**Mobile heated holding cabinet for commercial kitchens**

**Who and why**
- Caterers, schools and hotels cook in batches and serve over hours. Food must stay hot near the serving line.
- This is a full-height insulated cabinet on wheels. It holds cooked food and does not cook or reheat.

**What it must hold**
- At least 10 levels, spacing adjustable in steps of 50 mm or less.
- Sheet pans 460 x 660 mm, or two steam pans 325 x 530 mm over the rim, side by side on a level.
- 100 kg of food in all. Any one level may carry two full 65 mm deep steam pans, 18 kg.

**Heat**
- Food stays above 57 °C; air settable to at least 80 °C.
- Heating must stop if the normal control fails.
- Taking food from one part must not expose the whole load.
- Outer surfaces below 50 °C in a 25 °C kitchen.

**Use**
- Rolls through a doorway 800 x 2,000 mm; at most 950 mm deep.
- At most 115 kg empty; stays put when parked.
- Doors open one-handed with at most 50 N, swing at least 160°, and can be rehung on the other side on site.
- Racks come out for washing without tools.
- Electrical faults repairable on site within 30 minutes.

**Environment and standards**
- Steam, grease, daily wet wiping, knocks from walls and trolleys.
- 120 V, 15 A outlet, NEMA 5-15.
- NSF/ANSI 4 and UL 197.

**Business**
- 2,500 a year; middle price range.
- We are a catering-equipment fabricator with cutting, forming, machining, welding and assembly. Regional suppliers offer castings, mouldings, pressings, extrusions, roll forming, wire goods, rubber, foam, plating, painting and catalogue components.

**Design reasoning**

**What the pans and the doorway fix**

Two steam pans turned sideways need 530 mm of width and 650 mm of depth; a sheet pan needs 460 by 660. I set 540 mm clear between the side guides and 694 mm from the closed door to the air duct at the back. With walls and frame the body is 655 mm wide.

Eleven levels at 114.3 mm pitch, on a base 221 mm up, take the height to 1,835 mm. The brief asks for 100 kg of food, but a cook can fill every level: 198 kg in a 103 kg cabinet makes 301 kg, or about 75 kg a wheel. If an uneven floor lifts one wheel, two on a diagonal carry nearly all of it, about 151 kg each, too much for casters rated at 113 kg. I buy 125 mm swivel casters rated at 200 kg, the front two braked.

The casters are bolted under two folded channels, 63 mm deep, which are welded to the base. Close under the deck, the casters would leave only 41 mm between the raised end of a set brake pedal and the base's front edge, too little for a work shoe. The channels make that 104 mm.

**Where the heat comes from**

The heater, blower and controls form one unit under the cavity, 168 mm high. Standing it behind the cavity, in place of the 45 mm air tunnel, would take the depth from 854 to about 977 mm, over the limit. Underneath, it also slides out at the front after two bolts at the back are undone.

The blower draws air down through the unit's cover and pushes it over a 1,320 W heater in an insulated duct. The air then rises in a tunnel on the back wall. Ten rows of slots feed the gaps between the pans, and the openings round the tunnel's lid feed the top level. The slots grow from 5 to 7.7 mm high toward the top to even the flow.

A 30 to 90 °C thermostat senses the return air. A separate 130 °C hand-reset cut-out has its bulb between the blower and the heater, so it should also answer a stopped blower. A bulkhead parts the motor and wiring from the hot duct.

**Walls: aluminium and glass fibre**

The side and back skins, their liners and the doors come to about 8.6 m² of sheet. In 1.52 mm aluminium that is 35 kg. Stainless steel only 0.9 mm thick would be 61 kg and take the cabinet to about 129 kg, over the limit. So the sheet is 5052 aluminium.

Fiberglass board fills the walls, 25 mm in the sides and doors and 38 mm in the back and top. At 90 °C inside and 25 °C outside, the boards pass about 325 W, about a quarter of the heater's output. Through 25 mm the flux is 0.033 x 65 / 0.025 = 86 W/m², which warms the outer skin by about 20 K, since bare aluminium sheds only some 4.2 W/m² per kelvin.

**A frame that takes threads**

The front uprights carry hinges and strikes on M5 screws. A folded 1.52 mm sheet would offer under two turns of thread. An extruded 6063 jamb has an 8 mm rib for ten turns, and its section also gives a rebate for the outer skin and a fin for the liner. Both jambs have hinge and strike holes, so the doors can change sides; screws fill the spare ones.

The side and back skins and their liners stay flat laser blanks, because the uprights carry their long edges. The base, cap, ceiling, door pans and unit housings are laser cut and folded. That needs no dedicated tooling at 2,500 a year, but asks for bend radii, corner gaps and holes clear of the bends.

**Carrying two pan sizes on one slide**

A 460 mm pan pushed against one guide leaves 80 mm open at the other, so a support must reach well over 80 mm inward. Ribs pressed in the liner cannot do that, nor can they be moved. I use loops of 8 mm steel wire whose rails stand 309 mm apart, centre to centre. They hook into notched posts at 38.1 mm steps.

At 18 kg a level each arm carries 44 N on a 125 mm lever: 44 x 125 / 50 mm³ = 110 MPa. The rail, taken as freely supported, sees 88 x 606 / 8 / 50 = 133 MPa. The steel yields at 235 MPa. In 6 mm wire the arm alone would reach 260 MPa.

Hook and knee both bear on the post's inner leg, so their couple does not twist the post. With 18 kg on every level and the rack's own 16 kg, each post carries 214 x 9.81 / 4 = 525 N. The studs and the liner take up the levels' couples along its height, so at most about 7,500 N mm bends it: 7,500 / 170 mm³ = 44 MPa at a notch, where the aluminium yields at 160 MPa or more. Two rivets, 40 mm apart, hold the ledge at each post. The nearer, 13 mm from the post's middle, takes 525 x 27 / 40 = 354 N. A single one would take all 525 N, of some 800 N that it can bear.

The posts stand on riveted ledges and hang on keyhole studs; they lift off without tools. They are roll formed from punched strip, which suits 10,000 long, constant sections a year. The wire is bent by CNC, butt welded and chromed.

**Two doors and a latch that levers**

One full-height door would expose every level, so there are two, each 578 by 692 mm. Each is a pair of nested pans with a 4 mm groove between them for a push-in silicone gasket. The 12.2 mm gasket closes into a 10 mm gap, an 18% squeeze.

The hinge pin stands 8 mm outside the door's edge and 4 mm behind its front face. The door can therefore turn 180° and come to rest on the hinge bases.

A 130 N magnet holds each door shut. A fixed handle would need that whole pull, against a limit of 50 N. Instead the handle turns on a pivot and drives a plunger, 20 mm from that pivot, against the strike. With the hand 54 mm from the pivot, near the low end of the grip, the pull is (130 + 8 for the spring) / (1 + 54/20) = 37 N. Higher up it is less.

Hinges and latch bodies are zinc die castings, chromed, because their lugs and pockets would take many cuts from solid. The latch handles are injection moulded.

**Knocks**

The base projects 80 mm in front of the jambs as a bumper. The latch handles reach about 76 mm, so a flat wall meets the base first. The side pulls stand out 44 mm and take the knocks from the side; each is held by two screws and can be replaced.

**Bought parts**

Casters, side pulls, blower, heater, thermostat, cut-out, thermometer, switch, lamp, fuse, cord, insulation, magnets, drip pan and fasteners are catalogue items. The sheet openings follow their sizes.

**Order of assembly**

1. Weld the caster channels, jambs, rails, angles, outer skins and cord pocket into one body on the base.
2. Drop in the back and side insulation, then rivet in the liner and ledges.
3. Fit the seals and side pulls; hang the posts and tunnel.
4. Rivet on the ceiling, lay the top insulation, and rivet on the cap.
5. Bolt on the casters.
6. Build the heating unit on a bench, slide it in and bolt it from behind.
7. Lay in the drip pan and hook in the slides.
8. Fit the strikes, then hang the finished doors on their pins.

**Check against the brief**

- **Levels and spacing:** met; 11 levels, 38.1 mm steps.
- **Pans:** met; 540 mm clear for 530, 694 mm deep for 660. The slides' knees leave only about 530 mm at the pans' floor, where steam pans are narrower than at the rim. A 65 mm pan passes under the middle rail with 5.5 mm to spare. A 100 mm pan cannot enter at that level.
- **Food load:** 18 kg on a level is met on the wire, at about 133 MPa. Since a cook can fill every level, I rate the rack for 198 kg; posts and rivets hold that by the sums above. The complete rack is to be load tested with 198 kg. The casters have ample reserve on a flat floor. The load sits forward of their middle, about 359 mm behind the jambs' faces. With all wheels trailing to the back, the front two carry (718 - 359) / 590 x 301 = 183 kg. Even if an uneven floor put all of that on one, it would stay below its 200 kg; this is to be tested. Two full 100 mm pans could give the slides a slight set if wheeled hard over a threshold. This stays open: the buyer must be asked whether such pans will be carried, and if so the wire must be thicker.
- **Air to 80 °C:** met; the thermostat reaches 90 °C, where the boards' 325 W leave 995 W of the heater's output for frame, seals and food. Food above 57 °C at every level is to be tested.
- **Heating stops on a control fault:** a separate cut-out is fitted; its trip in service is to be tested.
- **Part of the load exposed:** met; each door opens about half the front, the upper one five levels and the lower one six. Both halves share their air, so how far the closed one cools is to be tested.
- **Surfaces below 50 °C:** missed at the jambs, which have no thermal break. The insulated panels work out at about 45 °C. The side pulls are plastic handles on the skin, over unbroken insulation, because recessed ones would come within 4.5 mm of the liner; their surface is to be tested. The jambs' inner sides must become a frame of their own with the rails, which would otherwise carry heat past any break, and be screwed to the outer sides over plastic strips after welding. The strength left at the hinges has to be worked out. The fascia is screwed to the hot cover's front lip, and the base is welded to the liner's angles; how warm these two get must be worked out before release.
- **Doorway and depth:** met; 743 mm wide over the side pulls, 1,835 mm high, about 861 mm deep with the casters trailing to the back. An 800 mm doorway leaves only (800 - 743) / 2 = 28 mm beside each pull, where a hand can be trapped. There the cabinet must be pushed on its back or its closed doors, with the hands off the pulls. The buyer has yet to be asked whether that will do; if not, the pulls must move to the back.
- **Mass:** met; 103 kg, which leaves 12 kg for the jambs' thermal break and other changes.
- **Stays put:** two braked casters; holding is to be tested. Above the raised end of a set pedal, a work shoe has 104 mm under the base's front edge and, at its toe, 69 mm under the caster channel, but only 56 mm under the ends of the caster's studs. Setting and releasing the brakes in a work shoe is to be tested.
- **Doors:** met; 37 N, 180°, reversible. A door is turned over to change sides, which leaves the upper door's glued badge upside down; a spare one must be supplied, and isn't in the model yet. The hinge barrels hide the jamb screws, so a door must come off first. A door flung open may dent at its edge; this is to be tested.
- **Racks out without tools:** met; the slides unhook, and the posts lift 14 mm off their studs.
- **30-minute repair:** to be tested. The unit has no handle of its own; the fascia must get a grip.
- **Supply:** met; about 1,345 W, or 11.2 A. The outlet gives 15 A, but only 12 A is usually allowed for one appliance plugged into such a circuit, and a 1,470 W heater would bring 12.5 A. With 1,320 W, even a heater 5% over its rating passes: (1.05 x 1,320 + 25) / 120 = 11.8 A, for a somewhat slower warm-up.
- **Steam, grease and wet wiping:** not shown; water entering by the fascia's vents, and kitchen cleaners on the bare aluminium, are to be tested.
- **NSF/ANSI 4 and UL 197:** to be tested.
- **Price range:** not costed.

The model that follows does not yet have the thermal break in the jambs. Its release waits for it, since it concerns burns.

design.py (build123d, millimetres) builds the pieces and their assembly, and ends with product, the parts list, where each made piece names the folder of its shop programs. Its other words: bodies: what moves as one, the first standing still; joins: how the copies of a body hold; joints: a tree, each at 0 in the pose drawn; stops: copies that meet at the end of a range; followers: pushed along until they touch; rolls: how it runs on the floor; springs: their two ends; cables: drawn only; order: each copy with the way it comes from, and how far; show: about six seconds of the product at work; along: threaded on before the wire is fixed; carries: the load of its use; yearly: how many are made in a year; spec: the ratings, loads, sizes and flows of such a product. Part 1 of 3:

FILE: design.py
"""Insulated mobile hot holding cabinet: aluminium, two doors, slide-out heating unit."""

from math import cos, radians, tan

from build123d import *


# Sheet gauges, and the inside bend radius of each
FOIL, SHEET, POST_T, PLATE, STRIKE_T = 0.46, 1.52, 2.28, 3.04, 4.76
BEND_R = {SHEET: 2, POST_T: 3, PLATE: 4}
CORNER_GAP = 0.25
RIVET_HOLE, M4_CLEAR, M5_CLEAR = 4.1, 4.5, 5.5
STUD_D, CLINCH_HOLE, RIVET_NUT_HOLE = 4, {4: 5.4, 5: 6.4}, 7  # holes for M4 clinch studs, M4 and M5 clinch nuts, M5 rivet nuts
RIM_PLAY, SLOT = 0.75, (7, 5)  # cap and ceiling clear the welded body all round; rivets in slots draw their rims up

# Cabinet: the jambs' faces lie at y = 0
WIDTH, DEPTH, HEIGHT = 655, 770, 1835
HALF = WIDTH / 2
SIDES = (-1, 1)
BUMPER, SKIRT_Z = 80, 190
SIDE_WOOL, BACK_WOOL = 25, 38
WALL_TOP, WOOL_TOP = HEIGHT - 3.6, HEIGHT - 2
LINER_X = HALF - SIDE_WOOL - 2 * SHEET
LINER_Y = DEPTH - BACK_WOOL - 2 * SHEET
CEILING_Z, CEILING_RIM = HEIGHT - BACK_WOOL - 2 * SHEET, 26
LINER_TOP = CEILING_Z + CEILING_RIM

# Casters and base
WHEEL_D, WHEEL_W, CASTER_H, TRAIL = 125, 40, 155, 38
CASTER_X, CASTER_YS = 258, (90, 680)
CASTER_HOLES, CASTER_STUD = (80, 60), 8  # the 85 x 100 top plate of a 125 mm caster, for M8 bolts
CASTERS = [(s * CASTER_X, y) for y in CASTER_YS for s in SIDES]
CHANNEL_L, CHANNEL_W, CHANNEL_H = 630, 100, 60 + PLATE  # they raise the base, to give a shoe room over the brake pedals
DECK = CASTER_H + CHANNEL_H + PLATE

# A pocket lines the way through the back wall to the cord, the fuse and the heating unit's two bolts
POCKET_W, POCKET_H, POCKET_WINDOW, PORT_X = 76, 140, (46, 84), 233
POCKET_Z, PORT_PITCH, UNIT_BOLT_PITCH, UNIT_BOLT_HOLE, CORD_D = DECK + POCKET_H / 2, 42, 108, 8, 9.2
CORD_Z, FUSE_Z = (POCKET_Z + s * PORT_PITCH / 2 for s in SIDES)
UNIT_BOLTS = [(PORT_X, POCKET_Z + s * UNIT_BOLT_PITCH / 2) for s in SIDES]  # they also bond the cabinet to the unit's earth

# Frame: the upright corners are extruded, being longer than the brake
OPENING = 544
JAMB_W, JAMB_D, JAMB_FACE, JAMB_RIB, FIN_END, FRAME_WALL = HALF - OPENING / 2, 25, 4, 8, 48, 2.5
FIN_X = HALF - LINER_X - SHEET
RAIL_H, RAIL_WALL, RAIL_VENT, ANGLE_LEG = 40, 2, 3, 30
SCREW_X = 300
CAP_RIM, CAP_BROW, RIM_OUT = 46, 28, RIM_PLAY + SHEET
CORNER_X = 315
CAP_RIVET_Z = HEIGHT - 36
CAP_FRONT_RIVETS = [(CORNER_X, HEIGHT - 12), (CORNER_X, CAP_RIVET_Z), (283, HEIGHT - 19)]
CAP_SIDE_RIVETS = [DEPTH / 2 + 167.5 * k for k in range(-2, 3)]
CAP_BACK_RIVETS = [170 * (k - 1.5) for k in range(4)]
FOOT_RIVET_Z = DECK + 11
LINER_RIVET_ZS = [260 + 320 * k for k in range(5)] + [1760]
HANGER_ZS = (LINER_RIVET_ZS[1], LINER_RIVET_ZS[4])  # the rack's studs load the liner right beside a rivet
LINER_RIVET_YS, LINER_RIVET_X = (38, LINER_Y - 16), LINER_X - 16
CEILING_RIVET_Z, CEILING_RIVET_YS, CEILING_RIVET_XS = CEILING_Z + 15, (130, 380, 630), (-130, 130)

# Side pulls: bow handles on the skin, over unbroken insulation
PULL_Y, PULL_Z, PULL_W, PULL_L, PULL_OUT, PULL_FOOT, PULL_PITCH = 75, 1145, 24, 200, 44, 7, 176
PULL_HOLES = [(PULL_Y, PULL_Z + s * PULL_PITCH / 2) for s in SIDES]

# Doors
DOOR_W, DOOR_H, DOOR_FRONT, DOOR_BACK, DOOR_GAP = 578, 692, 39, 10, 12
DOOR_ZS = (410 + DOOR_H + DOOR_GAP, 410)  # lower edges of the upper and the lower door
STILE_LEG, STILE_T, STILE_L, RIVET_NUT_HEAD = 20, 3, 680, 1
GROOVE, DOOR_LINER_RIM = STILE_T + RIVET_NUT_HEAD, 23  # between the two pans, for the gasket's dart
EDGE_Y = 22.5  # screws in the door's edges, before the jamb
LINER_SCREW_X = -250  # in the upper and the lower edge
BULB_D, BULB_WALL, BULB_FOOT, BULB_IN = 12, 0.7, 8, 10  # 40 Shore A, squeezed by 18 %
DART_T, DART_L, FIN_SPAN, FIN_PITCH, FIN_SWEEP = 1.3, 7, 6, 2, 1.5  # its fins grip in a groove of 3 to 5
BADGE_W, BADGE_H, BADGE_X, BADGE_Z = 128, 28, -110, 1747

# Hinges
HINGE_L, HINGE_SCREW_PITCH, HINGE_FROM_END = 100, 30, 75
HINGE_ZS = (HINGE_FROM_END, DOOR_H - HINGE_FROM_END)
HINGE_SCREW_ZS = [z + k * HINGE_SCREW_PITCH for z in HINGE_ZS for k in (-1, 0, 1)]
PIN_D, PIN_OUT, PIN_Y, KNUCKLE_R = 6, 8, 35, 6.5
PIN_X = DOOR_W / 2 + PIN_OUT
PIN_PLAY, PIN_L, PIN_HEAD, PIN_HEAD_T, POINT_D, POINT_L = 0.1, 105, 9, 2, 4, 3
PIN_WAYS = (1, 1, 1, -1)  # the pins draw out upward, but the lower door's top one downward, clear of the hinge above it
E_CLIP_D, E_CLIP_T, WASHER_T = 5, 0.7, 1.6  # DIN 6799 clip on the pin, nylon washer under the leaf
HINGE_FOOT, HINGE_BACK, LEAF_L, LEAF_T, LEAF_W = 4, 17, 86, 3.5, 22
LUG_GAP, LEAD_L = LEAF_L + 2 * WASHER_T, 3.5
SHOULDER = 2 * PIN_Y - DOOR_FRONT  # the open door lies on the whole length of the base's back wall
THRUST_Z, THRUST_X, THRUST_R = PIN_Y - KNUCKLE_R - 0.5, 12.5, 5  # the lugs' inner faces are milled above and before this
DRAFT = 1
PIN_SEAT = HINGE_L / 2 - (PIN_Y - PIN_HEAD / 2) * tan(radians(DRAFT / 2))  # the head lies on a lug
PIN_GROOVE = (-2 * PIN_SEAT - 0.35 - E_CLIP_T, -2 * PIN_SEAT - 0.3)

# Latches: y runs up from the body's lower end, z forward from its back
LATCH_Z, LATCH_W, LATCH_L, LATCH_H, NOSE_H = 309, 22, 93, 40, 55
LATCH_BACK, LATCH_WALL, NOSE_WALL = 5.5, 3, 4
LATCH_SCREW_YS, STRIKE_SCREW_YS, STRIKE_SINK = (22, 86), (26, 78), 11.2
LATCH_ZS = {-1: LATCH_Z, 1: DOOR_H - LATCH_Z - sum(LATCH_SCREW_YS)}  # on the left, and on the right when the door is turned over
PIVOT_Y, PIVOT_Z, PIVOT_D, LATCH_TURN = 30, 48, 5, 12
TAIL_Y, TAIL_Z, HANDLE_TOP, HANDLE_W, HANDLE_WALL = 7, 42, 167, 14, 4
HANDLE_FRONT = [(TAIL_Y, 54), (105, 70), (HANDLE_TOP, 67)]
HANDLE_BACK = [(TAIL_Y, TAIL_Z), (38, TAIL_Z), (42, LATCH_H), (50, LATCH_H), (84, 56), (HANDLE_TOP, 59)]
STOP_Y = PIVOT_Y - (PIVOT_Z - LATCH_H - (PIVOT_Z - TAIL_Z) / cos(radians(LATCH_TURN))) / tan(radians(LATCH_TURN))
PLUNGER_Y, PLUNGER_D, PLUNGER_HEAD, PLUNGER_HEAD_T, WELL_FLOOR = 10, 6, 10, 8, 5  # the head never leaves its well
SPRING_D, SPRING_WIRE, SPRING_FREE, SPRING_COILS = 8.6, 0.8, 39, 14
SPRING_L = TAIL_Z - PLUNGER_HEAD_T - WELL_FLOOR
MAGNET_Y, MAGNET_Z, MAGNET_W, MAGNET_L, MAGNET_H = sum(LATCH_SCREW_YS) / 2, 10, 15, 44, 21
SCREW_POCKET, CROSS_WALL = 8, 2.5  # each screw clamps between two cross walls

# Heating unit
UNIT_W, UNIT_BACK, COVER_Z, COVER_RIM, CHASSIS_LIP = OPENING - 2, LINER_Y - DOOR_BACK, 389, 18, 25
SILL_Z = COVER_Z + DOOR_BACK  # the seals round the unit have the same gap as those of the doors
SEAL_X, SEAL_Y, SEAL_Z = UNIT_W / 2 - 6.5, JAMB_D - BULB_D / 2, COVER_Z - 8.3
FASCIA_W, FASCIA_OUT, FASCIA_Z0, FASCIA_Z1 = DOOR_W, 10, 227, 393
WINDOW_W, WINDOW_Z0, WINDOW_Z1 = 474, 251, 371
VENT_X, VENT_W, VENT_H, VENT_PITCH, VENTS = 262, 24, 9, 13.5, 10
FASCIA_SCREW_X, FASCIA_SCREW_ZS = 190, (238, 378.5)
UNIT_FRONT = 2 * SHEET - FASCIA_OUT
CHASSIS_W, CHASSIS_BACK, CHASSIS_H = UNIT_W - 2 * SHEET - 0.6, UNIT_BACK - 2 * SHEET, COVER_Z - DECK - 4  # clear of the hot cover
RUNNER_LEG, RUNNER_T, RUNNER_L, UNIT_PLAY = 15, 2, 590, 1.3
FLOOR_Z = DECK + SHEET
EARTH_AT, BOND_AT, BROW_Y = (224, 560), (205, 70), 12  # the cord's earth core is the last to be pulled tight
RUN_X, TIE_YS, TIE_D, TIE_T, TIE_ARM = 240, {-1: (170, 300), 1: (200, 480)}, 8, 1.2, 12  # the harness runs beside the duct
TIES = [(s, y) for s in SIDES for y in TIE_YS[s]]

# Rack for 460 x 660 sheet pans and for 12 x 20 inch or GN 1/1 steam pans, 325 x 530 over the rim
CLEAR_W, LEVELS, LEVEL_PITCH, NOTCH_PITCH, FIRST_LEVEL = 540, 11, 114.3, 38.1, 442  # a 65 mm pan passes under the middle rail
LEVEL_ZS = [FIRST_LEVEL + k * LEVEL_PITCH for k in range(LEVELS)]
LEDGE_Z, LEDGE_Y, LEDGE_L, LEDGE_LEG = SILL_Z + FRAME_WALL, (JAMB_D + LINER_Y) / 2, 703, 40
LEDGE_RIVETS, LEDGE_RIVET_DOWN = (-310, -270, 0, 270, 310), 17  # two at each post
POST_W, POST_D, POST_L, POST_Z, POST_YS = 40, LINER_X - OPENING / 2, 1280, LEDGE_Z, (80, 660)  # flush with the jambs
WIRE_D, WIRE_R, SLIDE_REACH, HOOK_X, HOOK_RISE, KNEE_L, SEAM = 8, 12, 145, 16.5, 40, 53, 0.2
KNEE_X = POST_D + WIRE_D / 2  # the knee presses on the edge of the same leg that the hook pulls, so the post is not twisted
SLIDE_END = (POST_YS[1] - POST_YS[0] + POST_W - WIRE_D) / 2 - POST_T - 0.8  # the posts' outer legs locate the slide
HOOK_END = (POST_YS[1] - POST_YS[0] - POST_W) / 2 - 9  # the hook lies in a notch of the inner leg
GUIDE_X, GUIDE_Z, GUIDE_RAMP = LINER_X - (CLEAR_W + WIRE_D) / 2, 18, 19  # the guide keeps the pans off the posts
SLIDE_HALF_PATH = [(SLIDE_REACH, SLIDE_END, 0), (KNEE_X, SLIDE_END - KNEE_L, 0), (KNEE_X, SLIDE_END, 0), (HOOK_X, SLIDE_END, HOOK_RISE),
                   (HOOK_X, HOOK_END, HOOK_RISE), (GUIDE_X, HOOK_END - GUIDE_RAMP, GUIDE_Z), (GUIDE_X, SEAM / 2, GUIDE_Z)]
SLIDE_PATH = [(x, -y, z) for x, y, z in reversed(SLIDE_HALF_PATH)] + SLIDE_HALF_PATH
NOTCH_W, NOTCH_LIFT, NOTCH_SLOPE, TOOTH_LAND = 8.5, 18, 35, 1.5
NOTCH_ZS = [FIRST_LEVEL + HOOK_RISE - POST_Z + (NOTCH_W - WIRE_D) / 2 + k * NOTCH_PITCH for k in range(3 * LEVELS - 2)]
HANGER_SHANK, HANGER_NECK, HANGER_HEAD, KEYHOLE_DROP, KEYHOLE_PLAY = 5, 7, 12, 14, 0.3
HANGER_HOLE, HANGER_GAP, TUNNEL_GAP, HANGER_HEAD_T, HANGER_TAIL = HANGER_SHANK + 0.1, POST_T + 0.4, SHEET + 0.3, 2, 7.5

# Control panel, with places along its face
PANEL_SLANT, PANEL_FOOT_Y, PANEL_TOP, CONTROL_Z = 15, 4, 356, 290
PANEL = Plane((0, PANEL_FOOT_Y, WINDOW_Z0), x_dir=(1, 0, 0), z_dir=(0, -1, tan(radians(PANEL_SLANT))))
PANEL_L = (PANEL_TOP - WINDOW_Z0) / cos(radians(PANEL_SLANT))
CONTROLS = PANEL.location * Pos(0, (CONTROL_Z - WINDOW_Z0) / cos(radians(PANEL_SLANT)))
ROCKER_X, LAMP_X, KNOB_X, DIAL_X = -168, -144, -92, 158
ROCKER_CUT, LAMP_CUT, DIAL_HOLE, DIAL_D = (21, 37), 11, 52, 58
STAT_SPAN, SPINDLE_D, SPINDLE_FLAT, SPINDLE_L = 28, 6, 4.6, 23  # capillary thermostat with a 6 mm D shaft
KNOB_SKIRT, KNOB_D, KNOB_H, KNOB_LIFT, KNOB_WALL, KNOB_CAP_D, KNOB_TURN = 44, 36, 24, 1, 2, 30, 270
KNOB_BOSS_Z, SET_SCREW_Z, SET_SCREW_LUG, FLAT_Y = 11, 18.5, 10, SPINDLE_D / 2 - SPINDLE_FLAT
TICKS, TICK_R, TICK_L, TICK_W, TICK_DEEP = 10, 27, 5, 0.15, 0.3
CUTOUT_X, CUTOUT_SPAN, RESET_HOLE = -130, 56, 8  # the cut-out stands on the recess's brow, its reset button points down through it
BROW_STUDS = [(x, BROW_Y) for x in (BOND_AT[0], CUTOUT_X - CUTOUT_SPAN / 2, CUTOUT_X + CUTOUT_SPAN / 2)]

# Air loop
BLOWER_X, BLOWER_Y, BLOWER_H, BLOWER_WHEEL, THROAT = -42, 190, 60, 108, 80
BLOWER_TOP, BLOWER_EAR = COVER_Z - SHEET, (10, -68)
BLOWER_STUDS = [(s * 52, BLOWER_TOP - down) for s in SIDES for down in (12, 46)]
DUCT_W, DUCT_Z, DUCT_FLANGE, DUCT_WOOL, DUCT_GAP = 360, 300, 22, 25, 5
DUCT_FRONT, DUCT_BACK, DUCT_FLOOR = 300, CHASSIS_BACK - SHEET - DUCT_GAP, DUCT_Z + SHEET
DUCT_RIVETS = [(s * 162, z) for s in SIDES for z in (315, 370)]
BULKHEAD_LIP, BULKHEAD_NOTCH, GLAND_NOTCH = 20, (290, 65), 34
DUCT_SCREWS = [(s * (DUCT_W / 2 + 13), y) for s in SIDES for y in (320, 495, 670)]
COVER_SCREWS = DUCT_SCREWS + [(BLOWER_X + BLOWER_EAR[0], BLOWER_Y + BLOWER_EAR[1])]
HEATER_D, HEATER_LEGS, HEATER_PITCH, HEATER_REACH, HEATER_Y, HEATER_Z, GLAND_D = 8.5, 6, 40, 310, 550, 350, 14  # 2.7 W/cm2
HEATER_W = (HEATER_LEGS - 1) * HEATER_PITCH
GLAND_YS = [HEATER_Y + s * HEATER_W / 2 for s in SIDES]
BRACKET_X, BRACKET_FOOT, BRACKET_RIVETS = 50, 22, [(13, s * 2 * HEATER_PITCH) for s in SIDES]
BRACKET_HOLES = [(BRACKET_X + u, HEATER_Y + v) for u, v in BRACKET_RIVETS]
CLIP_ARM, CLIP_T, SENSOR_D, SENSOR_L = 11, 0.8, 6.5, 95
SENSOR_OFF = 58  # the bulbs of thermostat and thermometer lie on the cover, in the return air at each side of the intake
LIMIT_X, LIMIT_Z = -52, 347.5  # the cut-out's bulb crosses the blower's jet and faces the heater, so it also trips if the blower stops
CAPILLARY_PORT, COVER_PORT, DUCT_PORT = 12, (BLOWER_X - 65, BLOWER_Y - 68), (CUTOUT_X, LIMIT_Z)
TUNNEL_D, TUNNEL_L, TUNNEL_WING, LID_GAP = 45, 1240, 36, 2
COLLAR_H, COLLAR_T, COLLAR_R = 7, 2, 7  # collars keep spills out of the cover's openings, and pass under the sill
INTAKE_COLLAR, OUTLET_COLLAR = (180, 180), (DUCT_W, 29)
OUTLET_COLLAR_Y, TUNNEL_Z = LINER_Y - TUNNEL_D + OUTLET_COLLAR[1] / 2, COVER_Z + COLLAR_H + 1.5  # the tunnel hangs clear of the unit
TUNNEL_HANGER_X = DUCT_W / 2 + 20
OUTLETS, OUTLET_PITCH, OUTLET_L, OUTLET_H, OUTLET_GROWTH = 4, 80, 36, 5, 0.3
OUTLET_ZS = [z + 92 for z in LEVEL_ZS[:-1]]  # over the rim of a 65 mm pan, and under the next one
DRIP_PAN, DRIP_PAN_H, DRIP_PAN_T = (530, 650), 20, 0.8  # GN 2/1 to EN 631
DRIP_PAN_Y, DRIP_RUNNER_PITCH = (JAMB_D + LINER_Y - TUNNEL_D) / 2, 480

LOW = (Align.CENTER, Align.CENTER, Align.MIN)
HIGH = (Align.CENTER, Align.CENTER, Align.MAX)
X, Y, Z = Vector(1, 0, 0), Vector(0, 1, 0), Vector(0, 0, 1)


def facing(way, x, y, z):
    """A place whose z axis points the given way."""
    return Plane((x, y, z), z_dir=way).location


def bent(*points, t=SHEET):
    """Section of a bent sheet. The points run along one face; the metal lies to their left."""
    corners = [Vector(p) for p in points]
    with BuildSketch(mode=Mode.PRIVATE) as section:
        with BuildLine():
            start = corners[0]
            for a, b, c in zip(corners, corners[1:], corners[2:]):
                into, out = (b - a).normalized(), (c - b).normalized()
                setback = (BEND_R[t] + t * (into.cross(out).Z > 0)) * tan(radians(into.get_angle(out) / 2))
                leg, start = Line(start, b - into * setback), b + out * setback
                TangentArc(leg @ 1, start, tangent=into)
            Line(start, corners[-1])
            offset(amount=t, side=Side.LEFT)
        make_face()
    return section.sketch


def pan(width, y0, y1, sides, front, back, t=SHEET):
    """A sheet on z = 0 with four edges folded up to these heights; the side flanges lap the corners."""
    # the corners are drawn as they leave the brake; those of base, caster channels, cap, door pans, pocket and duct are then shut by welding
    r, x = BEND_R[t] + t, width / 2
    with BuildPart(mode=Mode.PRIVATE) as tray:
        with BuildSketch(Plane.XZ.offset(-y0 - r)):
            add(bent((-x, sides), (-x, 0), (x, 0), (x, sides), t=t))
        extrude(amount=y0 - y1 + 2 * r)
        with BuildSketch(Plane.YZ):
            add(bent((y0, front), (y0, 0), (y1, 0), (y1, back), t=t))
        extrude(amount=x - r, both=True)
        with Locations([(s * (x - t / 2), (y0 + y1) / 2, r) for s in SIDES]):
            Box(t, y1 - y0, sides - r, align=LOW)
        for y, high in ((y0 + t / 2, front), (y1 - t / 2, back)):
            with Locations((0, y, r)):
                Box(width - 2 * t - 2 * CORNER_GAP, t, high - r, align=LOW)
    return tray.part


def holes(plane, points, d, deep=6):
    """Cutters for holes in a wall that lies on the plane."""
    with BuildPart(mode=Mode.PRIVATE) as cutters:
        with BuildSketch(plane):
            with Locations(points):
                Circle(d / 2)
        extrude(amount=deep, both=True)
    return cutters.part


def slots(plane, points, deep=6):
    """The same for slots, which lie along the plane's x."""
    with BuildPart(mode=Mode.PRIVATE) as cutters:
        with BuildSketch(plane):
            with Locations(points):
                SlotOverall(*SLOT)
        extrude(amount=deep, both=True)
    return cutters.part

def keyhole(rise=1):
    """Its slot drops over the neck of a hanger stud at the origin, and ends with this much rise."""
    with BuildSketch(mode=Mode.PRIVATE) as hole:
        with Locations((0, rise - KEYHOLE_DROP / 2)):
            SlotCenterToCenter(KEYHOLE_DROP, HANGER_NECK + 2 * KEYHOLE_PLAY, rotation=90)
        with Locations((0, -KEYHOLE_DROP)):
            Circle(HANGER_HEAD / 2 + 0.5)
    return hole.sketch


# Base and frame

def make_base():
    with BuildPart() as base:
        add(pan(WIDTH - 2 * SHEET, -BUMPER, DEPTH - SHEET, *[DECK - SKIRT_Z] * 3, t=PLATE), rotation=(0, 180, 0))
    return base.part


def make_caster_channel():  # its ends are folded up too, so that it is closed once its rim is welded to the base
    with BuildPart() as channel:
        add(pan(CHANNEL_L, -CHANNEL_W / 2, CHANNEL_W / 2, *[CHANNEL_H] * 3, t=PLATE))
        with Locations([(s * CASTER_X, 0) for s in SIDES]), GridLocations(*CASTER_HOLES, 2, 2):
            Hole(CASTER_STUD / 2)  # clinch studs
    return channel.part


def make_cleat():  # stands inside the jamb's foot
    with BuildPart() as cleat:
        with BuildSketch(Plane.YZ):
            add(bent((0, 20), (0, 0), (16, 0)))
        extrude(amount=8, both=True)
        add(holes(Plane.XZ, [(0, FOOT_RIVET_Z - DECK)], M4_CLEAR), mode=Mode.SUBTRACT)
    return cleat.part


def jamb_holes(side):
    """The screw and the rivet holes in a jamb's face and the rivet holes in its fin, from its outer foot."""
    zs = HINGE_SCREW_ZS + [LATCH_ZS[side] + y for y in STRIKE_SCREW_YS]
    screws = [(SCREW_X, door + z) for door in DOOR_ZS for z in zs]
    rivets = CAP_FRONT_RIVETS + [(CORNER_X, FOOT_RIVET_Z)]
    face = [[(side * (x - HALF), z - DECK) for x, z in points] for points in (screws, rivets)]
    return *face, [(LINER_RIVET_YS[0], z - DECK) for z in LINER_RIVET_ZS]

def jamb_section(side):
    """A box with a rebate for the skin, a fin for the liner and a rib for the threads."""
    rib, w = HALF - SCREW_X, FRAME_WALL
    outline = [(0, 0), (JAMB_W, 0), (JAMB_W, JAMB_D), (FIN_X, JAMB_D), (FIN_X, FIN_END), (FIN_X - w, FIN_END),
               (FIN_X - w, JAMB_D), (SHEET, JAMB_D), (SHEET, JAMB_FACE), (0, JAMB_FACE)]
    void = [(SHEET + w, JAMB_FACE), (rib - 6, JAMB_FACE), (rib - 6, JAMB_RIB), (rib + 6, JAMB_RIB), (rib + 6, JAMB_FACE),
            (JAMB_W - w, JAMB_FACE), (JAMB_W - w, JAMB_D - w), (SHEET + w, JAMB_D - w)]
    with BuildSketch(mode=Mode.PRIVATE) as section:
        Polygon([(-side * x, y) for x, y in outline][::-side], align=None)
        fillet(section.vertices().group_by(Axis.Y)[0], 1.5)
        Polygon([(-side * x, y) for x, y in void][::-side], align=None, mode=Mode.SUBTRACT)
    return section.sketch


def make_jamb(side):
    """Both jambs are tapped for hinges and strikes, so that the doors can be reversed."""
    screws, rivets, fin_rivets = jamb_holes(side)
    with BuildPart() as jamb:
        with BuildSketch():
            add(jamb_section(side))
        extrude(amount=WALL_TOP - DECK)
        add(holes(Plane.XZ, screws, 5, JAMB_RIB), mode=Mode.SUBTRACT)  # M5
        add(holes(Plane.XZ, rivets, RIVET_HOLE), mode=Mode.SUBTRACT)
        add(holes(Plane.YZ.offset(-side * FIN_X), fin_rivets, RIVET_HOLE), mode=Mode.SUBTRACT)
    return jamb.part


def make_left_jamb():
    return make_jamb(-1)


def make_right_jamb():
    return make_jamb(1)


def make_rail():  # header, middle rail and sill
    with BuildPart() as rail:
        with BuildSketch(Plane.YZ):
            Rectangle(JAMB_D, RAIL_H)
            Rectangle(JAMB_D - 2 * RAIL_WALL, RAIL_H - 2 * RAIL_WALL, mode=Mode.SUBTRACT)
        extrude(amount=OPENING / 2, both=True)
        add(holes(Plane.XZ.offset(-JAMB_D / 2), [(0, 0)], RAIL_VENT), mode=Mode.SUBTRACT)  # vent for welding
    return rail.part


def make_corner_angle(length=WALL_TOP - DECK, leg=ANGLE_LEG, wall=FRAME_WALL):  # joins the outer skins at the rear
    with BuildPart() as angle:
        with BuildSketch():
            Rectangle(leg, wall, align=Align.MIN)
            Rectangle(wall, leg, align=Align.MIN)
        extrude(amount=length)
    return angle.part


LINER_ANGLE_HOLES = [(LINER_X + SHEET + FRAME_WALL - LINER_RIVET_X, z - DECK) for z in LINER_RIVET_ZS]


def make_liner_angle():
    with BuildPart() as angle:
        add(make_corner_angle(LINER_TOP - DECK))
        for leg in (Plane.XZ, Plane.YZ):
            add(holes(leg, LINER_ANGLE_HOLES, RIVET_HOLE), mode=Mode.SUBTRACT)
    return angle.part


def make_ledge():  # carries the rack posts, and the seal over the side of the heating unit
    with BuildPart() as ledge:
        add(make_corner_angle(LEDGE_L, LEDGE_LEG))
        add(holes(Plane.YZ, [(LEDGE_RIVET_DOWN, LEDGE_L / 2 + u) for u in LEDGE_RIVETS], RIVET_HOLE), mode=Mode.SUBTRACT)
    return ledge.part


def make_runner():  # two guide the heating unit, two lie across the ledges and carry the drip pan
    return make_corner_angle(RUNNER_L, RUNNER_LEG, RUNNER_T)


# Skins and liner: flat sheets, drawn with their heights above the floor along y

def flat_sheet(x0, x1, y0, y1, *rows, t=SHEET):
    """Each row is a diameter and the places of such holes."""
    with BuildPart(mode=Mode.PRIVATE) as sheet:
        with BuildSketch():
            with Locations((x0, y0)):
                Rectangle(x1 - x0, y1 - y0, align=Align.MIN)
            for d, points in rows:
                with Locations(points):
                    Circle(d / 2, mode=Mode.SUBTRACT)
        extrude(amount=t)
    return sheet.part


def make_side_skin():
    return flat_sheet(JAMB_FACE, DEPTH, SKIRT_Z, WALL_TOP, (RIVET_HOLE, [(y, CAP_RIVET_Z) for y in CAP_SIDE_RIVETS]), (CLINCH_HOLE[5], PULL_HOLES))


def make_back_skin():
    with BuildPart() as skin:
        add(flat_sheet(SHEET - HALF, HALF - SHEET, SKIRT_Z, WALL_TOP, (RIVET_HOLE, [(x, CAP_RIVET_Z) for x in CAP_BACK_RIVETS])))
        with Locations((PORT_X, POCKET_Z)):
            Box(POCKET_W - 2 * SHEET, POCKET_H - 2 * SHEET, 4 * SHEET, mode=Mode.SUBTRACT)
    return skin.part


def make_cord_pocket():  # reaches from the back skin to the heating unit, which is bolted to its floor
    with BuildPart() as pocket:
        add(pan(POCKET_W, -POCKET_H / 2, POCKET_H / 2, *[DEPTH - SHEET - CHASSIS_BACK] * 3))
        with BuildSketch():
            RectangleRounded(*POCKET_WINDOW, 6)
            with GridLocations(0, UNIT_BOLT_PITCH, 1, 2):
                Circle(UNIT_BOLT_HOLE / 2)
        extrude(amount=SHEET, mode=Mode.SUBTRACT)
    return pocket.part


def pocket_room():
    """Liner and wool are notched to drop over the pocket."""
    return Pos(PORT_X, POCKET_Z) * Box(POCKET_W + 1, POCKET_H + 1, 4 * BACK_WOOL, mode=Mode.PRIVATE)


SIDE_RIVETS = [(y, z) for y in LINER_RIVET_YS for z in LINER_RIVET_ZS]
SIDE_LEDGE_RIVETS = [(LEDGE_Y + u, LEDGE_Z - LEDGE_RIVET_DOWN) for u in LEDGE_RIVETS]
BACK_RIVETS = [(s * LINER_RIVET_X, z) for s in SIDES for z in LINER_RIVET_ZS]
SIDE_HANGERS = [(y, z) for y in POST_YS for z in HANGER_ZS]
BACK_HANGERS = [(s * TUNNEL_HANGER_X, z) for s in SIDES for z in HANGER_ZS]


def make_liner_side():
    return flat_sheet(JAMB_D, LINER_Y, DECK, LINER_TOP,
                      (RIVET_HOLE, SIDE_RIVETS + SIDE_LEDGE_RIVETS + [(y, CEILING_RIVET_Z) for y in CEILING_RIVET_YS]), (HANGER_HOLE, SIDE_HANGERS))


def make_liner_back():
    x = LINER_X + SHEET - CORNER_GAP
    with BuildPart() as liner:
        add(flat_sheet(-x, x, DECK, LINER_TOP, (RIVET_HOLE, BACK_RIVETS + [(u, CEILING_RIVET_Z) for u in CEILING_RIVET_XS]), (HANGER_HOLE, BACK_HANGERS)))
        add(pocket_room(), mode=Mode.SUBTRACT)
    return liner.part


def make_ceiling():
    z = CEILING_RIVET_Z - CEILING_Z
    with BuildPart() as ceiling:
        add(pan(2 * (LINER_X - RIM_PLAY), JAMB_D + RIM_PLAY, LINER_Y - RIM_PLAY, *[CEILING_RIM] * 3))
        add(slots(Plane.YZ, [(y, z) for y in CEILING_RIVET_YS], HALF), mode=Mode.SUBTRACT)
        add(slots(Plane.XZ.offset(-LINER_Y), [(x, z) for x in CEILING_RIVET_XS]), mode=Mode.SUBTRACT)
    return ceiling.part


def make_top_cap():
    down = CAP_RIVET_Z - HEIGHT
    with BuildPart() as cap:
        add(pan(WIDTH + 2 * RIM_OUT, -RIM_OUT, DEPTH + RIM_OUT, *[CAP_RIM] * 3), rotation=(0, 180, 0))
        with Locations((0, 0, -CAP_BROW)):  # room for the upper door's gasket
            Box(DOOR_W + 4, 4 * SHEET, CAP_RIM, align=HIGH, mode=Mode.SUBTRACT)
        add(slots(Plane.XZ, [(s * x, z - HEIGHT) for x, z in CAP_FRONT_RIVETS for s in SIDES]), mode=Mode.SUBTRACT)
        add(slots(Plane.YZ, [(y, down) for y in CAP_SIDE_RIVETS], WIDTH), mode=Mode.SUBTRACT)
        add(slots(Plane.XZ.offset(-DEPTH), [(x, down) for x in CAP_BACK_RIVETS]), mode=Mode.SUBTRACT)
    return cap.part


def make_side_pull():  # bought: a bow on two feet; z points away from the skin
    end, grip = PULL_L / 2, PULL_OUT - 12
    with BuildPart() as pull:
        with BuildSketch(Plane.YZ) as bow:
            Polygon((-end, 0), (-60, 0), (-56, grip), (56, grip), (60, 0), (end, 0), (end, PULL_FOOT), (76, PULL_FOOT), (70, PULL_OUT),
                    (-70, PULL_OUT), (-76, PULL_FOOT), (-end, PULL_FOOT), align=None)
            fillet(bow.vertices().group_by(Axis.Y)[-1], 8)
        extrude(amount=PULL_W, both=True)
        with BuildSketch(Plane.XZ):
            RectangleRounded(PULL_W, 2 * PULL_OUT, 5)
        extrude(amount=PULL_L, both=True, mode=Mode.INTERSECT)
        add(holes(Plane.XY, [(0, s * PULL_PITCH / 2) for s in SIDES], M5_CLEAR, PULL_FOOT + 1), mode=Mode.SUBTRACT)
    return pull.part


# Rack and air tunnel

def notch_corners():
    """About the hook's seat: the way in slopes down over the tooth, and then drops."""
    h, edge, slope = NOTCH_W / 2, POST_D - HOOK_X, tan(radians(NOTCH_SLOPE))
    tooth, roof = (NOTCH_LIFT + s * h * tan(radians(90 - NOTCH_SLOPE) / 2) for s in SIDES)
    tip = tooth + (edge - TOOTH_LAND - h) * slope
    return [(-h, -h), (h, -h), (h, tooth), (edge - TOOTH_LAND, tip), (edge + 2, tip), (edge + 2, roof + (edge + 2 + h) * slope), (-h, roof)]


def make_rack_post():
    """The web lies on x = 0 and the legs point to +x."""
    y = POST_W / 2
    with BuildSketch() as notch:
        Polygon(*notch_corners(), align=None)
        fillet(notch.vertices().filter_by(lambda v: v.X < 0 or v.Y < 0), NOTCH_W / 2 - 0.01)
    with BuildPart() as post:
        with BuildSketch():
            add(bent((POST_D, y), (0, y), (0, -y), (POST_D, -y), t=POST_T))
        extrude(amount=POST_L)
        with BuildSketch(Plane.XZ):
            with Locations([(HOOK_X, z) for z in NOTCH_ZS]):
                add(notch.sketch)
        extrude(amount=POST_W, both=True, mode=Mode.SUBTRACT)
        with BuildSketch(Plane.YZ):
            with Locations([(0, z - POST_Z) for z in HANGER_ZS]):
                add(keyhole())
        extrude(amount=POST_T, mode=Mode.SUBTRACT)
    return post.part


def make_hanger_stud(gap=HANGER_GAP, tail=HANGER_TAIL):
    """A shoulder rivet, its tail spun over behind the liner; a tail as thin as the shank gives the blank."""
    with BuildPart() as stud:
        Cylinder(HANGER_NECK / 2, gap, align=LOW)
        Cylinder(HANGER_SHANK / 2, SHEET, align=HIGH)
        with Locations((0, 0, gap)):
            Cylinder(HANGER_HEAD / 2, HANGER_HEAD_T, align=LOW)
        with Locations((0, 0, -SHEET)):
            Cylinder(tail / 2, HANGER_HEAD_T * (HANGER_TAIL / tail) ** 2, align=HIGH)
    return stud.part


def make_tunnel_stud():
    return make_hanger_stud(TUNNEL_GAP)


def make_wire_slide():
    """One loop: the rail, two arms, two knees bowed back into hooks, and the side guide."""
    # the ends are butt welded in the middle of the guide, and drawn as they leave the bender
    with BuildPart() as slide:
        with BuildLine() as path:
            FilletPolyline(*SLIDE_PATH, radius=WIRE_R)
        with BuildSketch(Plane(SLIDE_PATH[0], z_dir=Y)):
            Circle(WIRE_D / 2)
        sweep(path=path.wire())
    return slide.part


def make_air_tunnel():
    """A hat section that hangs against the liner at y = 0. Its outlets grow with the height; the gaps round its lid feed the top level."""
    x, r = DUCT_W / 2, SHEET + BEND_R[SHEET]
    with BuildPart() as tunnel:
        with BuildSketch():
            add(bent((x + TUNNEL_WING, 0), (x - SHEET, 0), (x - SHEET, SHEET - TUNNEL_D),
                     (SHEET - x, SHEET - TUNNEL_D), (SHEET - x, 0), (-x - TUNNEL_WING, 0)))
        extrude(amount=TUNNEL_L)
        with BuildSketch(Plane.YZ):
            add(bent((-LID_GAP, TUNNEL_L + 2 * r), (-TUNNEL_D, TUNNEL_L + 2 * r), (-TUNNEL_D, TUNNEL_L)))
        extrude(amount=x - r, both=True)
        with BuildSketch(Plane.XZ):
            for k, z in enumerate(OUTLET_ZS):
                with Locations((0, z - TUNNEL_Z)), GridLocations(OUTLET_PITCH, 0, OUTLETS, 1):
                    SlotOverall(OUTLET_L, OUTLET_H + k * OUTLET_GROWTH)
            with Locations([(u, z - TUNNEL_Z) for u, z in BACK_HANGERS]):
                add(keyhole(-KEYHOLE_PLAY))
        extrude(amount=TUNNEL_D, mode=Mode.SUBTRACT)
    return tunnel.part


# Doors: y runs up from the lower edge, z toward the cabinet from the outer face

DOOR_T = DOOR_FRONT - DOOR_BACK
HINGE_EDGE, LATCH_EDGE = HINGE_SCREW_ZS, [LATCH_Z + y for y in LATCH_SCREW_YS]
LINER_INSET = SHEET + GROOVE


def make_door_pan():
    z = DOOR_FRONT - EDGE_Y
    with BuildPart() as door:
        add(pan(DOOR_W, 0, DOOR_H, *[DOOR_T] * 3))
        add(holes(Plane.YZ.offset(-DOOR_W / 2), [(y, z) for y in HINGE_EDGE], M5_CLEAR), mode=Mode.SUBTRACT)
        add(holes(Plane.YZ.offset(DOOR_W / 2), [(y, z) for y in LATCH_EDGE], CLINCH_HOLE[5]), mode=Mode.SUBTRACT)
        add(holes(Plane.XZ, [(-LINER_SCREW_X, z)], CLINCH_HOLE[4], DOOR_H), mode=Mode.SUBTRACT)
    return door.part


def make_door_liner():  # z toward the room from its inner face
    """Clamped along the hinge edge only; the tips of the screws in the other three edges peg it, so the pans need not fit each other."""
    x, z = DOOR_W / 2 - LINER_INSET, EDGE_Y - DOOR_BACK
    with BuildPart() as liner:
        add(pan(2 * x, LINER_INSET, DOOR_H - LINER_INSET, *[DOOR_LINER_RIM] * 3))
        add(holes(Plane.YZ.offset(x), [(y, z) for y in HINGE_EDGE], RIVET_NUT_HOLE), mode=Mode.SUBTRACT)
        add(holes(Plane.YZ.offset(-x), [(y, z) for y in LATCH_EDGE], M5_CLEAR + 0.5), mode=Mode.SUBTRACT)
        add(slots(Plane.XZ, [(LINER_SCREW_X, z)], DOOR_H), mode=Mode.SUBTRACT)
    return liner.part


STILE_HOLES = [(DOOR_FRONT - SHEET - EDGE_Y, y - DOOR_H / 2) for y in HINGE_EDGE]


def stile_section():
    with BuildSketch(mode=Mode.PRIVATE) as section:
        Rectangle(STILE_LEG, STILE_T, align=Align.MIN)
        Rectangle(STILE_T, STILE_LEG, align=Align.MIN)
        fillet(section.vertices().sort_by_distance((0, 0, 0))[0], BEND_R[SHEET] + 0.5)
    return section.sketch


def make_door_stile():  # backs the door's edge at the hinges, and its face where it lands on their stops
    with BuildPart() as stile:
        with BuildSketch():
            add(stile_section())
        extrude(amount=STILE_L / 2, both=True)
        add(holes(Plane.YZ, STILE_HOLES, M5_CLEAR), mode=Mode.SUBTRACT)
    return stile.part


def seal_section():
    """A hollow bulb on a flat foot, which lies on y = 0."""
    with BuildSketch(mode=Mode.PRIVATE) as section:
        Rectangle(BULB_FOOT, BULB_FOOT / 4, align=(Align.CENTER, Align.MIN))
        with Locations((0, BULB_D / 2 + 0.2)):
            Circle(BULB_D / 2)
            Circle(BULB_D / 2 - BULB_WALL, mode=Mode.SUBTRACT)
    return section.sketch


def gasket_section():
    """x inward from the door's edge, y toward the jamb from the door's back."""
    dart, x = SHEET + GROOVE / 2, FIN_SPAN / 2
    with BuildSketch(mode=Mode.PRIVATE) as section:
        with Locations((dart, 0)):
            Rectangle(DART_T, DART_L - BULB_WALL, align=(Align.CENTER, Align.MAX))
        with Locations((dart, -DART_L), (dart, FIN_PITCH - DART_L)):
            Polygon((0, 0), (x, FIN_SWEEP), (x, FIN_SWEEP + BULB_WALL), (0, BULB_WALL), (-x, FIN_SWEEP + BULB_WALL), (-x, FIN_SWEEP), align=None)
        with Locations((SHEET / 2, 0)):  # a lip that covers the groove
            Rectangle(BULB_IN - BULB_FOOT / 2, DART_T, align=Align.MIN)
        with Locations((BULB_IN, 0)):
            add(seal_section())
    return section.sketch


def make_gasket(length):
    with BuildPart() as gasket:
        with BuildSketch():
            add(gasket_section())
        extrude(amount=length / 2, both=True)
        for s in SIDES:
            split(bisect_by=Plane((0, 0, s * length / 2), z_dir=(-1, 0, -s)))
    return gasket.part


def make_long_gasket():
    return make_gasket(DOOR_H)


def make_short_gasket():
    return make_gasket(DOOR_W)


def make_cross_seal(length=OPENING):  # one rides in on the heating unit and meets the sill, one lies behind it
    with BuildPart() as seal:
        with BuildSketch():
            add(seal_section())
        extrude(amount=length / 2, both=True)
    return seal.part


def make_side_seal():  # under the ledges
    return make_cross_seal(LEDGE_L)


def make_badge():
    with BuildPart() as badge:
        with BuildSketch():
            RectangleRounded(BADGE_W, BADGE_H, 1.5)
        extrude(amount=SHEET)
    return badge.part

# Hinges: the pin lies along y, the mounting face on z = 0

def hinge_base_casting():
    slope, foot = tan(radians(DRAFT)), KNUCKLE_R + 0.7
    with BuildPart() as base:
        with BuildSketch(Plane.XZ):
            with BuildLine():
                Polyline((-KNUCKLE_R, PIN_Y), (-foot, 0), (HINGE_BACK, 0), (HINGE_BACK - SHOULDER * slope, SHOULDER),
                         (KNUCKLE_R + 0.1, SHOULDER), (KNUCKLE_R, PIN_Y))
                ThreePointArc((KNUCKLE_R, PIN_Y), (0, PIN_Y + KNUCKLE_R), (-KNUCKLE_R, PIN_Y))
            make_face()
        extrude(amount=HINGE_L / 2, both=True)
        with BuildSketch(Plane.YZ):
            Trapezoid(HINGE_L, 2 * PIN_Y, 90 - DRAFT / 2, align=(Align.CENTER, Align.MIN))
        extrude(amount=2 * HINGE_BACK, both=True, mode=Mode.INTERSECT)
        with BuildSketch(Plane.XY.offset(HINGE_FOOT)):
            with Locations((HINGE_BACK - 4, 0)):
                RectangleRounded(2 * HINGE_BACK, LUG_GAP - 1.6, 1.5, align=(Align.MAX, Align.CENTER))
        extrude(amount=2 * PIN_Y, taper=-DRAFT, mode=Mode.SUBTRACT)
        fillet(base.faces().filter_by(Plane.XY).sort_by(Axis.Z)[1].edges().sort_by(Axis.X)[1:], 0.8)
    return base.part


def make_hinge_base():
    with BuildPart() as base:
        add(hinge_base_casting())
        with BuildSketch(Plane.XY.offset(THRUST_Z)):
            with Locations((THRUST_X, 0)):
                RectangleRounded(2 * HINGE_BACK, LUG_GAP, THRUST_R, align=(Align.MAX, Align.CENTER))
        extrude(amount=PIN_Y, mode=Mode.SUBTRACT)
        add(holes(Plane.XZ, [(0, PIN_Y)], PIN_D, HINGE_L), mode=Mode.SUBTRACT)
        with Locations((SCREW_X - PIN_X, 0)), GridLocations(0, HINGE_SCREW_PITCH, 1, 3):
            Hole(M5_CLEAR / 2)
    return base.part


def barrel(r):
    """A round top about the pin, on drafted flanks."""
    with BuildSketch(mode=Mode.PRIVATE) as section:
        with BuildLine():
            Polyline((-r, PIN_OUT), (-r - 0.4, 0), (r + 0.4, 0), (r, PIN_OUT))
            ThreePointArc((r, PIN_OUT), (0, PIN_OUT + r), (-r, PIN_OUT))
        make_face()
    return section.sketch

def hinge_leaf_casting():
    with BuildPart() as leaf:
        with BuildSketch(Plane.XZ):
            add(barrel(KNUCKLE_R))
        extrude(amount=LEAF_L / 2, both=True)
        with BuildSketch():
            RectangleRounded(LEAF_W, LEAF_L - 2, 2, align=(Align.MIN, Align.CENTER))
        extrude(amount=LEAF_T, taper=2 * DRAFT)
        fillet(leaf.edges().filter_by(Axis.Y).filter_by_position(Axis.Z, LEAF_T - 0.1, LEAF_T + 0.1).sort_by(Axis.X)[0], 0.8)
        with Locations([facing(-s * Y, 0, s * LEAF_L / 2, PIN_OUT) for s in SIDES]):  # cored leads for the drill
            Cone(2.7, 2.5, LEAD_L, align=LOW, mode=Mode.SUBTRACT)
        with BuildPart(mode=Mode.SUBTRACT) as hollow:  # cored out from the door's side
            with BuildSketch(Plane.XZ):
                add(barrel(KNUCKLE_R - 2.5))
            extrude(amount=LEAF_L / 2, both=True)
            with BuildSketch(Plane.YZ):
                Trapezoid(LEAF_L - 10, 2 * PIN_OUT, 90 - 2 * DRAFT, align=(Align.CENTER, Align.MIN))
            extrude(amount=KNUCKLE_R, both=True, mode=Mode.INTERSECT)
            fillet(hollow.edges().filter_by(lambda e: e.center().Z > 1 and abs(e.center().Y) > 1), 0.6)
    return leaf.part


def make_hinge_leaf():
    with BuildPart() as leaf:
        add(hinge_leaf_casting())
        add(holes(Plane.XZ, [(0, PIN_OUT)], PIN_D + 0.1, LEAF_L), mode=Mode.SUBTRACT)
        with Locations((PIN_Y - EDGE_Y, 0)), GridLocations(0, HINGE_SCREW_PITCH, 1, 3):
            Hole(M5_CLEAR / 2)
    return leaf.part


def make_hinge_pin():  # a pointed slip fit, kept by an E-clip
    r = (PIN_D - PIN_PLAY) / 2
    with BuildPart() as pin:
        Cylinder(PIN_HEAD / 2, PIN_HEAD_T, align=LOW)
        Cylinder(r, PIN_L - POINT_L, align=HIGH)
        with Locations((0, 0, -PIN_L)):
            Cone(POINT_D / 2, r, POINT_L, align=LOW)
        with BuildSketch(Plane.XY.offset(PIN_GROOVE[0])):
            Circle(PIN_D)
            Circle(E_CLIP_D / 2, mode=Mode.SUBTRACT)
        extrude(amount=PIN_GROOVE[1] - PIN_GROOVE[0], mode=Mode.SUBTRACT)
    return pin.part


# Magnetic latch: a pull on the handle drives the plunger against the strike and prises the magnet off

LATCH_PINS = [(PIVOT_Y, PIVOT_Z), (MAGNET_Y, MAGNET_Z)]
LATCH_SCREWS = [(y, EDGE_Y - LATCH_BACK) for y in LATCH_SCREW_YS]


def latch_casting():
    low, well = LATCH_H - STOP_Y * tan(radians(LATCH_TURN)), PLUNGER_HEAD + 0.8
    magnet_pocket = LATCH_SCREW_YS[1] - LATCH_SCREW_YS[0] - SCREW_POCKET - 2 * CROSS_WALL
    with BuildPart() as body:
        with BuildSketch(Plane.YZ) as side:
            Polygon((0, 0), (LATCH_L, 0), (LATCH_L - 0.8, LATCH_H), (60, LATCH_H), (PIVOT_Y + 8, NOSE_H), (1, NOSE_H), align=None)
            fillet(side.vertices().filter_by(lambda v: v.Y > 0), 4)
        extrude(amount=LATCH_W / 2, both=True)
        with BuildPart(mode=Mode.SUBTRACT):  # slot for the handle, whose tail lands flat on the sloping end of its floor
            with BuildSketch(Plane.XY.offset(low)):
                with Locations((0, NOSE_WALL)):
                    Rectangle(HANDLE_W + 0.5, LATCH_L, align=(Align.CENTER, Align.MIN))
            extrude(amount=NOSE_H - low, taper=-1.5 * DRAFT)
            with BuildSketch(Plane.YZ):
                Polygon((0, low), (STOP_Y, LATCH_H), (LATCH_L, LATCH_H), (LATCH_L, NOSE_H), (0, NOSE_H), align=None)
            extrude(amount=LATCH_W, both=True, mode=Mode.INTERSECT)
        with BuildSketch(Plane.XY.offset(LATCH_H)):  # well for the spring, which guides the plunger's head
            with Locations((0, PLUNGER_Y)):
                RectangleRounded(well, well, 2)
        extrude(amount=WELL_FLOOR - LATCH_H, taper=DRAFT, mode=Mode.SUBTRACT)
        fillet(body.edges().filter_by_position(Axis.Z, WELL_FLOOR - 0.1, WELL_FLOOR + 0.1), 0.4)
        with BuildSketch():  # pockets for the magnet and the screws
            for y, length in [(MAGNET_Y, magnet_pocket)] + [(y, SCREW_POCKET) for y in LATCH_SCREW_YS]:
                with Locations((0, y)):
                    RectangleRounded(LATCH_W - 2 * LATCH_WALL, length, 1.5)
        extrude(amount=LATCH_H - LATCH_WALL, taper=DRAFT, mode=Mode.SUBTRACT)
        fillet(body.edges(Select.LAST).group_by(Axis.Z)[-1], 0.6)
    return body.part


def make_latch_body():
    with BuildPart() as body:
        add(latch_casting())
        add(holes(Plane.YZ, LATCH_PINS, PIVOT_D, LATCH_W), mode=Mode.SUBTRACT)
        add(holes(Plane.YZ, LATCH_SCREWS, M5_CLEAR, LATCH_W), mode=Mode.SUBTRACT)
        add(holes(Plane.XY, [(0, PLUNGER_Y)], PLUNGER_D + 0.3), mode=Mode.SUBTRACT)
    return body.part


def handle_form(wall=0):
    """The bowed handle's outside or, with a wall, the hollow in its back."""
    front = [(y, z - wall) for y, z in HANDLE_FRONT]
    with BuildPart(mode=Mode.PRIVATE) as form:
        with BuildSketch(Plane.YZ):
            with BuildLine():
                ThreePointArc(*front)
                Polyline(front[0], *HANDLE_BACK, front[-1])
            make_face()
        extrude(amount=HANDLE_W, both=True)
        with BuildSketch(Plane.XY.offset(LATCH_H)):
            with Locations((0, (TAIL_Y + HANDLE_TOP) / 2)):
                RectangleRounded(HANDLE_W - 2 * wall, HANDLE_TOP - TAIL_Y - 2 * wall, 4 - 0.5 * wall)
        extrude(amount=LATCH_H, taper=DRAFT, mode=Mode.INTERSECT)
        fillet(form.faces().filter_by(GeomType.CYLINDER).sort_by(SortBy.AREA)[-1].edges(), 2.5 - 0.4 * wall)
    return form.part


def handle_moulding():
    with BuildPart() as handle:
        add(handle_form())
        add(handle_form(HANDLE_WALL), mode=Mode.SUBTRACT)
    return handle.part


def make_latch_handle():
    with BuildPart() as handle:
        add(handle_moulding())
        add(holes(Plane.YZ, [(PIVOT_Y, PIVOT_Z)], PIVOT_D + 0.3, HANDLE_W), mode=Mode.SUBTRACT)
    return handle.part


def make_plunger():
    with BuildPart() as plunger:
        Cylinder(PLUNGER_D / 2, TAIL_Z, align=LOW)
        with Locations((0, 0, TAIL_Z)):
            Cylinder(PLUNGER_HEAD / 2, PLUNGER_HEAD_T, align=HIGH)
    return plunger.part


def make_latch_spring():
    with BuildPart() as spring:
        Cylinder(SPRING_D / 2, SPRING_L, align=LOW)
        Hole(SPRING_D / 2 - SPRING_WIRE)
    return spring.part


def make_strike():
    with BuildPart() as strike:
        with BuildSketch():
            RectangleRounded(LATCH_W, LATCH_L, 3, align=(Align.CENTER, Align.MIN))
        extrude(amount=STRIKE_T)
        with Locations([(0, y, STRIKE_T) for y in STRIKE_SCREW_YS]):
            CounterSinkHole(M5_CLEAR / 2, STRIKE_SINK / 2, counter_sink_angle=90)
    return strike.part


# Heating unit

FASCIA_SCREWS = [(s * FASCIA_SCREW_X, z) for z in FASCIA_SCREW_ZS for s in SIDES]
CHASSIS_STUDS = [EARTH_AT, BOND_AT] + [(s * (RUN_X - TIE_ARM), y) for s, y in TIES]


def make_chassis():
    with BuildSketch() as flatted:
        Circle(15.9 / 2)
        Rectangle(16, 14.3, mode=Mode.INTERSECT)
    with BuildPart() as chassis:
        add(pan(CHASSIS_W, UNIT_FRONT, CHASSIS_BACK, CHASSIS_H, CHASSIS_LIP, CHASSIS_H))
        with Locations((0, UNIT_FRONT, COVER_Z - DECK - COVER_RIM - 1)):  # room for the cover's front lip
            Box(UNIT_W, 4 * SHEET, COVER_RIM, align=LOW, mode=Mode.SUBTRACT)
        add(holes(Plane.XZ.offset(-CHASSIS_BACK), [(x, z - DECK) for x, z in UNIT_BOLTS], CLINCH_HOLE[5]), mode=Mode.SUBTRACT)
        add(holes(Plane.XY, CHASSIS_STUDS, STUD_D), mode=Mode.SUBTRACT)
        add(holes(Plane.XZ.offset(-UNIT_FRONT), [(x, z - DECK) for x, z in FASCIA_SCREWS[:2]], CLINCH_HOLE[4]), mode=Mode.SUBTRACT)
        with BuildSketch(Plane.XZ.offset(-CHASSIS_BACK)):  # 15.9 x 14.3, for the strain relief bushing and the fuse holder
            with Locations([(PORT_X, z - DECK) for z in (CORD_Z, FUSE_Z)]):
                add(flatted.sketch)
        extrude(amount=SHEET, mode=Mode.SUBTRACT)
    return chassis.part


def make_unit_cover():
    with BuildPart() as cover:
        add(pan(UNIT_W, UNIT_FRONT, UNIT_BACK, *[COVER_RIM] * 3), rotation=(0, 180, 0))
        with BuildSketch():
            for k in range(-4, 5):  # intake over the blower
                with Locations((BLOWER_X + 10 * k, BLOWER_Y)):
                    SlotOverall(90 - 3 * k * k, 7, rotation=90)
            with Locations((0, LINER_Y - TUNNEL_D + 13)), GridLocations(11.5, 0, 30, 1):  # outlet under the tunnel
                RectangleRounded(9, 21, 1)
        extrude(amount=-SHEET, mode=Mode.SUBTRACT)
        add(holes(Plane.XZ.offset(-UNIT_FRONT), [(x, z - COVER_Z) for x, z in FASCIA_SCREWS[2:]], CLINCH_HOLE[4]), mode=Mode.SUBTRACT)
        add(holes(Plane.XY, COVER_SCREWS, M4_CLEAR + 0.5), mode=Mode.SUBTRACT)
        add(holes(Plane.XY, [(BLOWER_X + s * (SENSOR_OFF + CLIP_ARM), BLOWER_Y) for s in SIDES], STUD_D), mode=Mode.SUBTRACT)
        add(holes(Plane.XY, [COVER_PORT], CAPILLARY_PORT), mode=Mode.SUBTRACT)
    return cover.part


def make_collar(size):  # a strip bent to a frame; the weld round its foot also shuts its seam
    with BuildPart() as collar:
        with BuildSketch():
            RectangleRounded(*size, COLLAR_R + COLLAR_T / 2)
            offset(amount=-COLLAR_T, mode=Mode.SUBTRACT)
            Rectangle(SEAM, size[1], align=(Align.CENTER, Align.MAX), mode=Mode.SUBTRACT)
        extrude(amount=COLLAR_H)
    return collar.part
